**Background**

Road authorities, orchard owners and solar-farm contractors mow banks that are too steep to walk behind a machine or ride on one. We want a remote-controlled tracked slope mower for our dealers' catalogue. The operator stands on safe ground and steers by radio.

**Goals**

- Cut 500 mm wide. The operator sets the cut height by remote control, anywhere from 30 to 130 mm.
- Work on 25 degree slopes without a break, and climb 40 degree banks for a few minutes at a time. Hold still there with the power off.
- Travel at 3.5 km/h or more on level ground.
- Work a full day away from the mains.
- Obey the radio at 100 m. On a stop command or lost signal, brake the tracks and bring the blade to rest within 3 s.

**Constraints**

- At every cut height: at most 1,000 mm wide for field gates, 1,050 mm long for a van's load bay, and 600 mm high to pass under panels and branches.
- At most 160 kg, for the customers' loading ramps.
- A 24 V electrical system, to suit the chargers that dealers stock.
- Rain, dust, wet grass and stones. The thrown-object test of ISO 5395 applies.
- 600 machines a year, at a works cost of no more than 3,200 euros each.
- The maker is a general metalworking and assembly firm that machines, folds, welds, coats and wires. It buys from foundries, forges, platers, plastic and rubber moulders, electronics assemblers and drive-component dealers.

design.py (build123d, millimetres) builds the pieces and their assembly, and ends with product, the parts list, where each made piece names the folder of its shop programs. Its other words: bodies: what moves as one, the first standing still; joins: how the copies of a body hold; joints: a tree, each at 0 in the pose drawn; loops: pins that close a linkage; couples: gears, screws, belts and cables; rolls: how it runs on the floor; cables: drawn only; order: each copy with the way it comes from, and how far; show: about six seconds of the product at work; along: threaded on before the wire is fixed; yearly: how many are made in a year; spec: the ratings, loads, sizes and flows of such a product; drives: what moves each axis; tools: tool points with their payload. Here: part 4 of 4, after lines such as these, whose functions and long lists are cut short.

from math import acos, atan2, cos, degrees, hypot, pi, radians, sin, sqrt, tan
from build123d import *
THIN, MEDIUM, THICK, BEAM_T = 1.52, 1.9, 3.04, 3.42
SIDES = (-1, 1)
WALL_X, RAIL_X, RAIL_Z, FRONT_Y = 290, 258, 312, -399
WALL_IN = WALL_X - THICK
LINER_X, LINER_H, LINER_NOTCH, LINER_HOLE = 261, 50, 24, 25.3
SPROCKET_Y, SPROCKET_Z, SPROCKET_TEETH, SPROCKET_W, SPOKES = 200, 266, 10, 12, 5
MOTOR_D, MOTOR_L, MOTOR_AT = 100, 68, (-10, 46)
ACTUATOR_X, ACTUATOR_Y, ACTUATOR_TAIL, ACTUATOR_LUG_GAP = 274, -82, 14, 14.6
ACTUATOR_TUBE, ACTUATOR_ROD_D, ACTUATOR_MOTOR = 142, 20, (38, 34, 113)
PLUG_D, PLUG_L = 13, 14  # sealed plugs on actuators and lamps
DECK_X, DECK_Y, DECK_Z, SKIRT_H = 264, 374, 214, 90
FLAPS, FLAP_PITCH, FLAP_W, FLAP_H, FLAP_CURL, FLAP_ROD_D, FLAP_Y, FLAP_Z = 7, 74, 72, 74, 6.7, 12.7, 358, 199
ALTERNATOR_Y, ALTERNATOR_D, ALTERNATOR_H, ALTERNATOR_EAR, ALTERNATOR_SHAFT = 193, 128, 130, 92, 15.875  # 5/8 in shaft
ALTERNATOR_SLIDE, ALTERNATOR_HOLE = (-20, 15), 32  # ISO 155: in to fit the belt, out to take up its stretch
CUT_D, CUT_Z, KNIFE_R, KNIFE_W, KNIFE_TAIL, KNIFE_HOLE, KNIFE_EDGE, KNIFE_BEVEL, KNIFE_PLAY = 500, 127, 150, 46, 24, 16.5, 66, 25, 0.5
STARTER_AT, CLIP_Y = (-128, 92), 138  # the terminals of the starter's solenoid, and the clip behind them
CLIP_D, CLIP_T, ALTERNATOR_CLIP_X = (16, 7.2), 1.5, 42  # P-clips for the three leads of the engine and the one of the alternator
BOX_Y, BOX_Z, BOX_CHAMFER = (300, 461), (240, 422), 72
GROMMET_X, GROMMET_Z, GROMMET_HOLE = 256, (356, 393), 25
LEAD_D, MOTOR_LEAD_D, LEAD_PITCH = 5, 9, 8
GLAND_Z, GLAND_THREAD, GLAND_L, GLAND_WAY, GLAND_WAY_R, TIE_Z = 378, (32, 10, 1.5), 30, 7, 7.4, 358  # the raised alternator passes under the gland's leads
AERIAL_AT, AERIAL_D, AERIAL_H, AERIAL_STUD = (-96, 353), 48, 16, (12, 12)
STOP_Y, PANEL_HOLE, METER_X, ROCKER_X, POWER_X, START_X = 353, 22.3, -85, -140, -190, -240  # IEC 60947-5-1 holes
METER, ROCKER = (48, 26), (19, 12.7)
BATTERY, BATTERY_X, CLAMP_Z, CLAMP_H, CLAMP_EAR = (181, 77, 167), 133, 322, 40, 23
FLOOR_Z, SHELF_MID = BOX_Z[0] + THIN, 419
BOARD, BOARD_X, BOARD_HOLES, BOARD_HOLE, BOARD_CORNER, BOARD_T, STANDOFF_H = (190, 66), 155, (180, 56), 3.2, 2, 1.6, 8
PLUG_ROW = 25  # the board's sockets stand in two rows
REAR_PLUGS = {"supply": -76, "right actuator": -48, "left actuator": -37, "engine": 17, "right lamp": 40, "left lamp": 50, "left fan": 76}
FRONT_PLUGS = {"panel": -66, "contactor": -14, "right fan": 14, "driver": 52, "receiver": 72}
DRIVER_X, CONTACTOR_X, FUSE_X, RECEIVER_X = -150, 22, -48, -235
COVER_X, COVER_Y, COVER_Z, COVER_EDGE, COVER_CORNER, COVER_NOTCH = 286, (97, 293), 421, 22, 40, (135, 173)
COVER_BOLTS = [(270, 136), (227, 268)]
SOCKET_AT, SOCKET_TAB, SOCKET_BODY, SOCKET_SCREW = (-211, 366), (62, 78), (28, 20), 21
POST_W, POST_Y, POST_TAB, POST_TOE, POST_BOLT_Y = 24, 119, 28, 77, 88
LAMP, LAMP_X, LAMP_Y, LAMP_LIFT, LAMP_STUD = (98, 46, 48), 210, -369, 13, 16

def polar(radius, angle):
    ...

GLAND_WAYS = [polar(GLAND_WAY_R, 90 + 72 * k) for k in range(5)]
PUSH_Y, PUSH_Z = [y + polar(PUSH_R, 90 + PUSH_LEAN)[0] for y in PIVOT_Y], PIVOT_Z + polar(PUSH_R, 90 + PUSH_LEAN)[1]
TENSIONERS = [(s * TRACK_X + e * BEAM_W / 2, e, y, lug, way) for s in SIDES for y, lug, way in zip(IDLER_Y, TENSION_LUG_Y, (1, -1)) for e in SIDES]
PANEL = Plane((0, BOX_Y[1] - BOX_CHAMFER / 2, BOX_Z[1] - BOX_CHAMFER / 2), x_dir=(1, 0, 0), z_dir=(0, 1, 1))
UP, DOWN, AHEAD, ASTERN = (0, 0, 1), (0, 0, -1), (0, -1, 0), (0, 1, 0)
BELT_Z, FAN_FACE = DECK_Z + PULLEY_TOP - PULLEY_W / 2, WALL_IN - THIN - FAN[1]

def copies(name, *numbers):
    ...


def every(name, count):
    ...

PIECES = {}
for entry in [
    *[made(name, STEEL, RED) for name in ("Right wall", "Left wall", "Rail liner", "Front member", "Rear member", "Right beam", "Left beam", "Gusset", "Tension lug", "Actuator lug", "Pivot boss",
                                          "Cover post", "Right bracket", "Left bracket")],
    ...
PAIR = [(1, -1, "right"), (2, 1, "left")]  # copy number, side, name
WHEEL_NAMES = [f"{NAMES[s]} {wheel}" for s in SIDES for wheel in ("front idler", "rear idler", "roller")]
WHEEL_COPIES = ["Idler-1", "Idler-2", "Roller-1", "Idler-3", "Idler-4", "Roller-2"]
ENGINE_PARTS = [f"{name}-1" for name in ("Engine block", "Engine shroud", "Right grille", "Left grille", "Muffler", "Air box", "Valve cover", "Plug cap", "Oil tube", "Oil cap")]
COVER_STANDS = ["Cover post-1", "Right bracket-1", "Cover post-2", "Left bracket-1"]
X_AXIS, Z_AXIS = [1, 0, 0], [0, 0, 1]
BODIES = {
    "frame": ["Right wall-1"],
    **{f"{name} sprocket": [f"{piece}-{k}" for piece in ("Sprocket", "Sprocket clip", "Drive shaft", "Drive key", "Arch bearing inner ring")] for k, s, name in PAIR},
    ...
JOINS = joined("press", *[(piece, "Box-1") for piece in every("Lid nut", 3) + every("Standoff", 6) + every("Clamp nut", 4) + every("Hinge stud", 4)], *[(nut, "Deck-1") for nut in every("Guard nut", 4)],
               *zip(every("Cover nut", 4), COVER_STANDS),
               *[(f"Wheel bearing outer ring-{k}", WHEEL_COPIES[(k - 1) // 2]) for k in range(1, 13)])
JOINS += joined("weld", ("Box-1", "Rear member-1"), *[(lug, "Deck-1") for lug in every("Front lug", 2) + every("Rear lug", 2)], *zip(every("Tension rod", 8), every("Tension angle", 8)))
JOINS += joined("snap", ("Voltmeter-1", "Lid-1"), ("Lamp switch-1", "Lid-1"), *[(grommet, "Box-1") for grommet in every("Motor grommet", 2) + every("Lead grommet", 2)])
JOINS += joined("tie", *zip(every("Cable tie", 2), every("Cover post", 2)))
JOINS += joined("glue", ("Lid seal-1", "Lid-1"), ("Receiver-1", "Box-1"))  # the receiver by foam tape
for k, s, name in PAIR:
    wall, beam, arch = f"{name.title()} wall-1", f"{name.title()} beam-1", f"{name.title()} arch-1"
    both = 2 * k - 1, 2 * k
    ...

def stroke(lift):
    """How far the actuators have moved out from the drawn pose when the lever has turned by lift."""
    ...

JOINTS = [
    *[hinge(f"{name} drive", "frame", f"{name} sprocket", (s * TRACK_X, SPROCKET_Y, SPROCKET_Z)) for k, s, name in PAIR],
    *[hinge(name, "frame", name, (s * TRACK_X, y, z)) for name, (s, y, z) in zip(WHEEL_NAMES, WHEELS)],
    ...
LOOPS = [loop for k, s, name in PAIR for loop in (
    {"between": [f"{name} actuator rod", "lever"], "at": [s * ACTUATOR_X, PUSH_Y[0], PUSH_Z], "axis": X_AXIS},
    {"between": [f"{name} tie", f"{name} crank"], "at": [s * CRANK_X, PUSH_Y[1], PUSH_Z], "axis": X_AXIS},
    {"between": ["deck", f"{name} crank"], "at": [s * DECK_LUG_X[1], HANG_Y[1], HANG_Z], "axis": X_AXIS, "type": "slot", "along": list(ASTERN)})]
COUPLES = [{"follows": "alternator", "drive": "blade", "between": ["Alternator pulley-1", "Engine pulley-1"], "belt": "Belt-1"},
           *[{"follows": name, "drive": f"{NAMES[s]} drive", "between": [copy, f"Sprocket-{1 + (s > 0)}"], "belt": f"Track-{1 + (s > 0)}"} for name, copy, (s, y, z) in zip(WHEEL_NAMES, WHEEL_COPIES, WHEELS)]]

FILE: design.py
# Track drives: 500 W at 3000 rpm is 1.6 N m; through 27:1 at 85% that is 36 N m and 111 rpm, or 4 km/h on ten teeth of 60 mm. The driver's 60 A give 83 N m.
# That climbs 28 degrees without a break, which the alternator's 55 A cover, and 45 degrees (50 N m) for minutes with the knives at 40 mm or lower.
# It would tip back at 48 degrees there, and at 42 with the deck right up. So the controller ramps the drives at 0.5 m/s2 and reads its tilt sensor:
# beyond 35 degrees it climbs only with the deck that low, which it knows from the lift's running time, and beyond 55 it stops the engine.
# The spring brakes hold it on 45 degrees. They fall in hard, so beyond 20 degrees it backs downhill at no more than 0.5 km/h.
# Blade: 2800 rpm is 73 m/s at the knives' tips, and 4600 rpm at the alternator. The flywheel brake's 4 N m and the engine's drag stop 0.045 kg m2 in 2.5 s.
# Lift: the knives stand 20 to 150 mm above the ground, and the skirts 3 lower. The actuators' limit switches are set to that at assembly, 45 mm apart.
DRIVES = [*[{"joint": f"{name} drive", "by": [f"{name.title()} gearcase-1", f"Drive shaft-{k}"], "rated": 36, "peak": 83, "speed": 667, "brake": True} for k, s, name in PAIR],
          *[{"joint": f"{name} lift", "by": [f"Actuator-{k}", f"Actuator rod-{k}"], "rated": 1500, "peak": 1800, "speed": 6, "brake": True} for k, s, name in PAIR],
          {"joint": "blade", "by": ["Engine block-1", "Crankshaft-1"], "rated": 13, "peak": 14, "speed": 16800, "brake": True}]


def put(names, way=None, travel=40, **more):
    return {"put": [names] if isinstance(names, str) else list(names), **({"from": list(way), "travel": travel} if way else {}), **more}


def group(name, *steps):
    return {"group": name, "steps": list(steps)}


def each_side(name, way=1, travel=40, first=1):
    """The right and the left copy, each from its own side (or from the middle, if way is -1)."""
    return [put(f"{name}-{k + first - 1}", (s * way, 0, 0), travel) for k, s, side in PAIR]


ORDER = [put("Right wall-1"), put("Rear member-1", X_AXIS), put("Left wall-1", X_AXIS), put("Front member-1", AHEAD, 80), put(["Right beam-1", "Left beam-1"], DOWN, 60),
         put(every("Gusset", 6), UP, 20), put(every("Actuator lug", 4), UP), put(every("Post nut", 2), DOWN, 10),
         *[put(f"Tension lug-{n + 1}", DOWN, 80) for n in range(8)], *[put(copies("Pivot boss", 2 * k - 1, 2 * k), (-s, 0, 0)) for k, s, name in PAIR],
         *each_side("Rail liner", -1, 50), *[step for name in ("Front", "Middle", "Rear") for step in each_side(f"{name} rib", -1, 50)], put("Box-1", ASTERN, 80),
         *[step for n, (stand, way) in enumerate(zip(COVER_STANDS, (UP, AHEAD) * 2), 1) for step in (group(f"cover stand {n}", put(stand), put(f"Cover nut-{n}", DOWN, 120)), put(f"@cover stand {n}", way))],
         put(every("Post bolt", 2), UP, 20), put(every("Hinge stud", 4), ASTERN, 20),
         *[put(f"Bush-{6 * k - 5 + n}", (s * way, 0, 0), 15) for k, s, name in PAIR for n, way in enumerate((1, -1, 1, -1))],
         *each_side("Lid nut", -1, 10), put("Lid nut-3", AHEAD, 10), put(every("Standoff", 6), DOWN, 15),
         put(every("Clamp nut", 4) + every("Motor grommet", 2) + every("Lead grommet", 2) + ["Gland-1"], AHEAD, 15), put("Gland nut-1", ASTERN, 15),
         *[put([f"Lamp-{k}", f"Lamp reflector-{k}", f"Lamp bracket-{k}"], UP) for k, s, name in PAIR], put(every("Lamp nut", 2), DOWN, 20),
         put(["Right hood-1", "Left hood-1"], UP, 80), put(every("Hood bolt", 2), UP, 20), put(every("Hood nut", 2), DOWN, 15),
         group("bumper", put("Bumper-1"), put(every("Bumper sleeve", 4), ASTERN, 20)), put("@bumper", AHEAD, 120), put(every("Bumper bolt", 4), AHEAD), put(every("Bumper nut", 4), ASTERN, 18)]
for k, s, name in PAIR:
    out, ends, middle = (s, 0, 0), (3 * k - 2, 3 * k), 3 * k - 1
    ORDER += [put([f"{name.title()} gearcase-1", f"Track motor-{k}", f"Drive shaft-{k}"], out, 200), put(copies("Gearcase bolt", *range(4 * k - 3, 4 * k + 1)), (-s, 0, 0), 30),
              put(f"Drive key-{k}", UP, 20), put(f"Sprocket-{k}", out, 80), put(f"Sprocket clip-{k}", out, 30),
              group(f"{name} arch", put(f"Arch foot-{k}"), put(f"{name.title()} arch-1", UP), put([f"Arch bearing inner ring-{k}", f"Arch bearing outer ring-{k}"], (-s, 0, 0), 20), put(f"Arch plug-{k}", out, 10)),
              put(f"@{name} arch", out, 60), put(copies("Arch bolt", *ends), UP, 28), put(copies("Arch nut", *ends), DOWN, 20),
              put(f"Arch bolt-{middle}", DOWN, 28), put(f"Arch nut-{middle}", UP, 20)]
for n, (name, copy) in enumerate(zip(WHEEL_NAMES, WHEEL_COPIES)):
    rings = [[f"Wheel bearing {ring} ring-{2 * n + end}" for ring in ("inner", "outer")] for end in (1, 2)]
    ORDER += [group(name, put(copy), put(rings[0], (-1, 0, 0), 20), put(f"Axle-{n + 1}", X_AXIS, 70), put(rings[1], X_AXIS, 45), *each_side("Spacer", 1, 30, 2 * n + 1)), put(f"@{name}", DOWN, 130)]
for n, (x, e, y, lug, way) in enumerate(TENSIONERS, 1):
    ORDER += [group(f"tensioner {n}", put(f"Tension angle-{n}"), put(f"Tension rod-{n}", (0, way, 0), 15), put(f"Tension nut-{2 * n - 1}", (0, way, 0), 70)),
              put(f"@tensioner {n}", (0, -way, 0), 160), put(f"Tension nut-{2 * n}", (0, way, 0), 50)]
ORDER += [put(copies("Axle bolt", *range(first, 13, 2)), (e, 0, 0), 28) for first, e in zip((1, 2), SIDES)]
ORDER += [put(every("Track", 2), in_place="wound")]  # levered on from the side with the idlers slid in, then tensioned
ORDER += [
    group("deck", put("Deck-1"), put(every("Front lug", 2) + every("Rear lug", 2), UP), put(every("Guard nut", 4), UP, 10),
          put([*ENGINE_PARTS, "Crankshaft-1"], UP, 80), put(every("Engine bolt", 3), DOWN), put(["Alternator-1", "Alternator shaft-1"], path=[[0, ALTERNATOR_SLIDE[1] - 1, 0], [0, 0, 40]]),
          put(every("Alternator bolt", 2), DOWN), put(["Engine clip-1", "Alternator clip-1"], UP, 15), put(every("Clip bolt", 2), UP, 15),
          put("Thrust washer-1", DOWN, 60), put(["Crank key-1", "Alternator key-1"], X_AXIS, 15), put(["Engine pulley-1", "Alternator pulley-1"], DOWN, 60),
          put("Pulley washer-1", DOWN), put("Pulley bolt-1", DOWN),
          put("Belt-1", in_place="wound"),  # laid on with the alternator slid forward in its slots
          put("Belt guard-1", DOWN, 70), put(every("Guard bolt", 4), DOWN), put("Blade hub-1", DOWN, 60),
          group("cutter", put("Blade bar-1"), put(every("Knife", 2), DOWN), put(every("Knife bolt", 2), DOWN), put(every("Knife nut", 2), UP)),
          put("@cutter", DOWN), put("Blade bolt-1", DOWN, 50), put(every("Hub bolt", 2), DOWN),
          *[step for n, end in enumerate(("front", "rear")) for step in (
              group(f"{end} flaps", put(f"Flap rod-{n + 1}"), *[put(f"Flap-{n * FLAPS + k}", X_AXIS, FLAP_PITCH * (FLAPS + 2 - k)) for k in range(1, FLAPS + 1)]),
              put(f"@{end} flaps", DOWN, 100), *each_side("Flap bolt", first=2 * n + 1))]),
    put("@deck", DOWN, 400),
    group("lever", put("Crossbar-1"), *each_side("Bell crank", 1, 70), *each_side("Outer lever"), put("Bush-5", X_AXIS, 15), put("Bush-11", (-1, 0, 0), 15)), put("@lever", UP, 120), *each_side("Lever pin", 1, 70)]
for k, s, name in PAIR:
    ORDER += [group(f"{name} crank", put(f"Crank hub-{k}"), put(f"Tie arm-{k}", (s, 0, 0)), put(f"Rear arm-{k}", (-s, 0, 0)), put(f"Bush-{6 * k}", (-s, 0, 0), 15)), put(f"@{name} crank", UP, 100),
              put(f"Crank pin-{k}", (s, 0, 0), 100), put(copies("Deck pin", 2 * k - 1, 2 * k), (-s, 0, 0), 25),
              put([f"Actuator-{k}", f"Actuator rod-{k}"], path=[[0, 0, 30], [0, 20, 0], [0, 0, 60]]), put(f"Tail screw-{k}", (-s, 0, 0)), put(f"Eye nut-{k + 2}", (s, 0, 0), 15),
              group(f"{name} tie", put(f"Tie rod-{k}"), put(f"Tie nut-{2 * k - 1}", AHEAD), put(f"Clevis-{2 * k - 1}", AHEAD), put(f"Tie nut-{2 * k}", ASTERN), put(f"Clevis-{2 * k}", ASTERN)),
              put(f"@{name} tie", path=[[0, 0, 25], [0, 15, 0], [0, 0, 60]]), put(f"Push screw-{k}", (-s, 0, 0), 75), put(f"Eye nut-{k}", (s, 0, 0), 15),
              put(f"Tie screw-{k}", (s, 0, 0), 30), put(f"Eye nut-{k + 4}", (-s, 0, 0), 15)]
ORDER += [
    put(every("Pin clip", 8), UP, 15), *each_side("Fan", -1),
    *[put(copies(piece, *range(4 * k - 3, 4 * k + 1)), (s * way, 0, 0)) for k, s, name in PAIR for piece, way in (("Fan screw", 1), ("Fan nut", -1))],
    put(["Control board-1", "Motor driver-1", "Contactor-1", "Fuse block-1", "Receiver-1"], UP, 190), put(every("Board screw", 6), UP, 15), put(every("Floor screw", 6), DOWN, 15),
    put(every("Battery", 2), UP, 190), put(every("Battery clamp", 2), ASTERN, 160), put(every("Clamp bolt", 4), ASTERN, 15), put(every("Cable tie", 2), in_place="tied"),
    group("lid", put("Lid-1"), put("Stop disc-1", UP), put("Stop button-1", UP, 50), put("Panel nut-1", DOWN), put(["Power switch-1", "Start switch-1", "Voltmeter-1", "Lamp switch-1"], (0, 1, 1), 50),
          put(copies("Panel nut", 2, 3), (0, -1, -1)), put("Aerial-1", UP, 20), put("Aerial nut-1", DOWN, 20), put("Lid seal-1", DOWN, 10),
          *[put([f"Hinge leaf-{k}", f"Hinge fork-{k}"], AHEAD, 50) for k in (1, 2)], put(every("Hinge screw", 4), DOWN, 15)),
    put("@lid", UP, 200), put(every("Hinge nut", 4), AHEAD, 15),  # the lid's leads are plugged in with it swung open
    *each_side("Lid bolt", 1, 15), put("Lid bolt-3", ASTERN, 15),
    group("cover", put("Motor cover-1"), put("Charging socket-1", AHEAD), put(every("Socket screw", 2), AHEAD, 15), put(every("Socket nut", 2), ASTERN, 15)),
    put("@cover", path=[[0, -6, 0], [0, 0, 120]]), put(every("Cover bolt", 4), UP, 15)]


def cable(d, finish, *corners, on="frame", to=None):
    """Straight runs between corners, with bends of over three diameters' radius. to: the moving body and the points on it where the cable goes on."""
    points = [Vector(corner) for corner in corners]
    ways = [(b - a).normalized() for a, b in zip(points, points[1:])]
    through = [(points[0], ways[0])]
    for point, before, after in zip(points[1:], ways, ways[1:]):
        reach = min(4 * d, 28) * tan(radians(before.get_angle(after)) / 2)
        through += [(point - before * reach, before), (point + after * reach, after)]
    stations = [(on, *station) for station in (*through, (points[-1], ways[-1]))] + [(to[0], Vector(at), Vector(way).normalized()) for at, way in (to[1:] if to else ())]
    return {"d": d, "finish": finish, "through": [[body, [round(v, 2) for v in at], [round(v, 3) for v in way]] for body, at, way in stations]}


def rising(x, y, z0, z1):
    return (x, y, z0), (x, y, z1)


def plug(name, z, dx=0):
    """Up from a socket of the control board."""
    x, y = (REAR_PLUGS[name], PLUG_ROW) if name in REAR_PLUGS else (FRONT_PLUGS[name], -PLUG_ROW)
    return rising(BOARD_X + x + dx, SHELF_MID + y, BOX_Z[0] + STANDOFF_H + BOARD_T, z)


def stud(part, dx, dy, z):
    """Up from a terminal of a unit on the floor of the box."""
    x, high = {"driver": (DRIVER_X + 50, 40), "contactor": (CONTACTOR_X, 58), "fuse": (FUSE_X, 26), "receiver": (RECEIVER_X, 15)}[part]
    return rising(x + dx, SHELF_MID + dy, FLOOR_Z + high, z)


def battery_post(s, end):
    """On a battery's post; end is 1 for the outer one."""
    return s * (BATTERY_X + end * (BATTERY[0] / 2 - 13)), BOX_Y[0] + THIN + BATTERY[1] - 13, FLOOR_Z + BATTERY[2] - 5.5


def pole(s):
    """Astern from a battery's outer post."""
    x, y, z = battery_post(s, 1)
    return (x, y, z), (x, y + 34, z - 6)


def lane_x(lane):
    return LANE_X + lane * LANE_PITCH


def to_lid(d, lane, start, *corners):
    """Forward and up between the batteries, loose past the hinges' axis, and on along the lid."""
    x, z = lane_x(lane), start[-1][2]
    fixed, moving = cable(d, SHEATH, *start, (x, 388, z), (x, 318, z), (x, 318, 372)), cable(d, SHEATH, *corners, on="lid")
    return {**fixed, "through": fixed["through"] + moving["through"]}


def panel_lead(lane, x, half, depth):
    """From the panel's socket to a part in the sloping panel, on whose lower side it ends."""
    on_panel = [PANEL.from_local_coords(point) for point in ((lane_x(lane), 26 + 4.4 * lane, -8), (x, 26 + 4.4 * lane, -8), (x, half, -depth))]
    return to_lid(4, lane, panel_pins(lane), (lane_x(lane), 345, LANE_Z), (lane_x(lane), 386, LANE_Z), *on_panel)


def panel_pins(lane):
    return plug("panel", 296 - 4.4 * lane, 4.2 * (3 - lane))


def through(x, z, inside=18, outside=18):
    """Out of the box by its front wall."""
    return (x, BOX_Y[0] + inside, z), (x, BOX_Y[0] - outside, z)


def gland(way, outside=GLAND_L + 1, inside=40):
    return through(GLAND_WAYS[way][0], gland_z(way), inside, outside)


def gland_z(way):
    return GLAND_Z + GLAND_WAYS[way][1]


def engine_loop(angle):
    """One of the three leads that hang in a bundle from the box to the engine's clip."""
    u, v = polar(4.2, angle)
    x, z = STARTER_AT[0] + u, DECK_Z + STARTER_AT[1] + v
    return ("deck", ((-125 + u, 245 - u, 338 + v), (-1, 0, -1)), ((-192 + u, 222, 262 + v), AHEAD), ((x, CLIP_Y + 16, z), AHEAD), ((x, CLIP_Y - 10, z), AHEAD), ((x, 105, z), AHEAD))


SHEATH, PLUS, MINUS = "black rubber", "red plastic", "black plastic"
LOW, HIGH = GROMMET_Z
# Terminals, and the lanes of the leads to the lid
DRIVER_TERMINAL = {"left": -24, "plus": -12, "minus": 0, "signal": 12, "right": 24}
FUSE_TERMINAL = {"battery": (-22, 18), "drive": (22, 18), "board": (0, 18), "socket": (8, -18), "alternator": (22, -18)}
MOTOR_TERMINAL = Vector(SPROCKET_Y + MOTOR_AT[0], SPROCKET_Z + MOTOR_AT[1]) + polar(MOTOR_D / 2, 35)
CHARGE_Z = DECK_Z + ALTERNATOR_H + CLIP_T + CLIP_D[1] / 2
LANE_X, LANE_PITCH, LANE_Z = -39.5, 4.4, 413
TIED_X, TIED_Y = COVER_BOLTS[0][0] - (POST_W + LEAD_D) / 2 - 0.1, [POST_Y + THICK / 2 + s * LEAD_D / 2 for s in SIDES]

# Rails
#   Battery, 24 V: two 12 V 20 Ah blocks in series > fuse block; 10 mm2. Minus goes to the motor driver's stud, where all returns meet.
#   Charge: alternator, 55 A held at 28 V, so that the batteries take only what they lack > 70 A fuse, 10 mm2; charging socket, 10 A > 15 A fuse, 2 x 1.5 mm2.
#   Drive, 24 V, 2 x 26 A (2 x 60 A for seconds): 80 A fuse > contactor > motor driver and starter; 10 mm2.
#   Board, 24 V, 9 A: 10 A fuse > control board, 2 x 1.25 mm2; from there to the lift's master relay K6, and through the power switch to the next two rails.
#   Safe, 24 V, 2.4 A: 3 A fuse F1 > stop button (NC) > starter solenoid, the engine's release solenoid, and the coils of the contactor and of relays K1 to K4 and K6.
#     The button drops them all: drives, lift and starter lose their supply, and the brakes of tracks and flywheel fall in.
#   Auxiliary, 24 V, 1.9 A: 3 A fuse F2 > lamps, fans, voltmeter and logic.
#   Logic, 0.1 A: 5 V from a step-down converter on the board for the receiver, and 3.3 V for the controller and its tilt sensor.
# Loads
#   Track motors, their Hall sensors and spring brakes: one bridge, input and brake output each on the motor driver; 3 x 2.5 + 7 x 0.25 mm2. The board sends it two servo pulses.
#   Actuators, 2 x 2.5 A: 16 A reversing relays K1 and K2 behind K6, with freewheel diodes; 2 x 1 mm2 each. Their limit switches are inside.
#   Engine: starter, 10 mm2 from the contactor and the earth lead back; a strap joins the alternator's case to it. Its solenoid: relay K3 or the start switch. 5 x 0.5 mm2, sealed plug.
#     It runs only while relay K4 feeds the release solenoid (0.5 A; its pull-in coil hangs on the starter), so a broken lead brakes it and earths the magneto at the engine.
#     K4 at rest and the stop button's NO contact each earth the magneto too.
#   Lamps, 2 x 0.75 A: relay K5 or the lamp switch. Fans, 2 x 0.13 A. Contactor coil. All 2 x 0.33 mm2.
#   Lid: stop button, power, start and lamp switch and voltmeter share one ten-way plug; 0.75 mm2.
#   Receiver: serial line to the controller, which opens the contactor and drops K4 when the signal is lost; coaxial lead to the aerial.
CABLES = [
    cable(7, MINUS, battery_post(-1, -1), (-26, 378, 402), (26, 378, 402), battery_post(1, -1)),
    cable(7, PLUS, *pole(-1), (-205, 428, 325), *stud("fuse", *FUSE_TERMINAL["battery"], 325)[::-1]),
    cable(7, PLUS, *stud("fuse", *FUSE_TERMINAL["drive"], 335), *stud("contactor", 10, 0, 335)[::-1]),
    cable(7, PLUS, *stud("contactor", -10, 2, 332), (-40, 413, 326), *stud("driver", 0, DRIVER_TERMINAL["plus"], 312)[::-1]),
    cable(7, MINUS, *pole(1), (210, 424, 347), *stud("driver", -4, DRIVER_TERMINAL["minus"], 347)[::-1]),
    cable(3, PLUS, *stud("fuse", *FUSE_TERMINAL["board"], 284), (20, 448, 284), *plug("supply", 284, 2)[::-1]),
    cable(3, MINUS, *stud("driver", 6, DRIVER_TERMINAL["minus"] + 5, 296), (-60, 452, 290), (30, 452, 278), *plug("supply", 278, -2)[::-1]),
    cable(4, SHEATH, *plug("driver", 290), (150, 412, 290), (60, 447, 296), (-55, 447, 305), *stud("driver", 4, DRIVER_TERMINAL["signal"], 308)[::-1]),
    cable(4, SHEATH, *plug("contactor", 284), (90, 419, 284), (CONTACTOR_X + 19, SHELF_MID, 284)),
    cable(4, SHEATH, *plug("receiver", 304), (180, 385, 304), (-200, 385, 304), *stud("receiver", -6, -16, 304)[::-1]),
    cable(3, SHEATH, *plug("left fan", 281), (FAN_FACE - 16, 410, 281), (FAN_FACE, 410, 281)),
    cable(3, SHEATH, *plug("right fan", 299), (130, 389, 299), (-205, 389, 299), (-238, 392, 281), (-FAN_FACE, 392, 281)),
    cable(6, SHEATH, *stud("fuse", *FUSE_TERMINAL["socket"], gland_z(0)), *gland(0, 64, 18), (SOCKET_AT[0] + 15, 225, 385), (SOCKET_AT[0], 170, SOCKET_AT[1]), (SOCKET_AT[0], COVER_Y[0] + 18, SOCKET_AT[1])),
    # To the lid
    to_lid(2, 0, (*stud("receiver", 6, -16, 292), (-200, 388, 292)), (LANE_X, 335, LANE_Z), (LANE_X, AERIAL_AT[1], LANE_Z), (AERIAL_AT[0] + AERIAL_STUD[0] / 2, AERIAL_AT[1], LANE_Z)),
    *[panel_lead(lane, *part) for lane, part in enumerate(((METER_X, METER[1] / 2, 8), (ROCKER_X, ROCKER[0] / 2, 8), (POWER_X, 10, 20), (START_X, 10, 20)), 1)],
    to_lid(4, 5, panel_pins(5), (-13, STOP_Y - 18, 400), (-6, STOP_Y - 8, 400)),
    # To the deck, in loops that are long enough for its whole travel, and clipped before their terminals
    cable(7, PLUS, *stud("fuse", *FUSE_TERMINAL["alternator"], gland_z(4)), *gland(4),
          to=("deck", ((140, 245, 345), (1, 0, 0)), ((140, ALTERNATOR_Y, CHARGE_Z), (-1, 0, 0)), ((20, ALTERNATOR_Y, CHARGE_Z), (-1, 0, 0)))),
    cable(7, PLUS, *stud("contactor", -10, -4, gland_z(1)), *gland(1), to=engine_loop(90)),
    cable(6, SHEATH, *plug("engine", 316), (80, 432, 326), (30, 404, gland_z(3)), *gland(3), to=engine_loop(330)),
    cable(7, MINUS, *stud("driver", 5, DRIVER_TERMINAL["minus"] - 3, 336), (-16, 404, 352), *gland(2), to=engine_loop(210)),
    cable(6, MINUS, (-ALTERNATOR_D / 2 * sin(pi / 4), ALTERNATOR_Y - ALTERNATOR_D / 2 * sin(pi / 4), DECK_Z + 26), (-72, 118, DECK_Z + 26), (-29, 79.5, DECK_Z + 26), on="deck")]
for k, s, name in PAIR:
    x, lamp_z, upper, lower = s * ACTUATOR_X, RAIL_Z + LAMP_LIFT + LAMP[2] / 2, HIGH + LEAD_PITCH / 2, HIGH - LEAD_PITCH / 2
    liner_x, liner_z, liner_end = s * (WALL_IN - 9), RAIL_Z - LINER_H + THICK + LEAD_D / 2 + 0.4, FRONT_Y + 13
    CABLES += [
        cable(MOTOR_LEAD_D, SHEATH, *stud("driver", 0, DRIVER_TERMINAL[name], 334), *[(-55, 386, 334), (170, 386, 334)] * (s > 0), (s * 238, 406 - 14 * s, 328), (s * 238, 352, LOW), *through(s * GROMMET_X, LOW, 14, 36), (s * GROMMET_X, *tuple(MOTOR_TERMINAL)[:2])),
        cable(LEAD_D, SHEATH, *plug(f"{name} actuator", 314), *[(60, 453, 314), (-238, 453, 314)] * (s < 0), *[(238, 440, 314)] * (s > 0), (s * 252, 402, 340), (s * 253, 362, upper), *through(s * GROMMET_X, upper, 14),
              (s * TIED_X, TIED_Y[0], upper), (s * TIED_X, TIED_Y[0], RAIL_Z + 9), (s * TIED_X, 60, RAIL_Z + 7), (x, -15, RAIL_Z + 4),
              to=(f"{name} actuator", ((x, ACTUATOR_Y + 40, PUSH_Z + 10), UP), ((x, ACTUATOR_Y - 12 + PLUG_L, PUSH_Z + ACTUATOR_MOTOR[1]), AHEAD))),
        cable(LEAD_D, SHEATH, *plug(f"{name} lamp", 304), *[(150, 453, 304), (-225, 453, 304)] * (s < 0), *[(235, 432, 304)] * (s > 0), (s * 247, 398, 336), (s * 248, 356, lower), *through(s * GROMMET_X, lower, 14),
              (s * TIED_X, TIED_Y[1], lower), (s * TIED_X, TIED_Y[1], liner_z + 22), (s * 250, 93, liner_z + 4), (liner_x, 76, liner_z), (liner_x, liner_end, liner_z), (s * (LAMP_X + 18), liner_end, liner_z),
              (s * LAMP_X, -314, 285), (s * LAMP_X, -314, lamp_z), (s * LAMP_X, LAMP_Y + LAMP[1] / 2 + PLUG_L - 6, lamp_z))]

product = {
    "name": "Remote-controlled tracked slope mower", "yearly": 600, "pieces": PIECES, "bodies": BODIES, "joins": JOINS, "joints": JOINTS, "loops": LOOPS, "couples": COUPLES, "drives": DRIVES,
    "rolls": {"along": list(AHEAD), "wheels": [[f"{name} drive", f"Sprocket-{k}"] for k, s, name in PAIR]},
    "tools": [{"on": "Blade bar-1", "at": [0, 0, CUT_Z], "payload_kg": 0}],
    "cables": CABLES, "order": ORDER,
    "show": [{"move": {"right lift": stroke(-40), "left lift": stroke(-40)}, "seconds": 1.5}, {"light": True, "seconds": 0.3},
             {"move": {"roll": 600, "blade": -2160}, "seconds": 2.5, "steady": True}, {"move": {"right lift": 0, "left lift": 0}, "seconds": 1.5}],
    "spec": {"size": [900, 930, 520], "grams": 140000, "volts": 24},
}
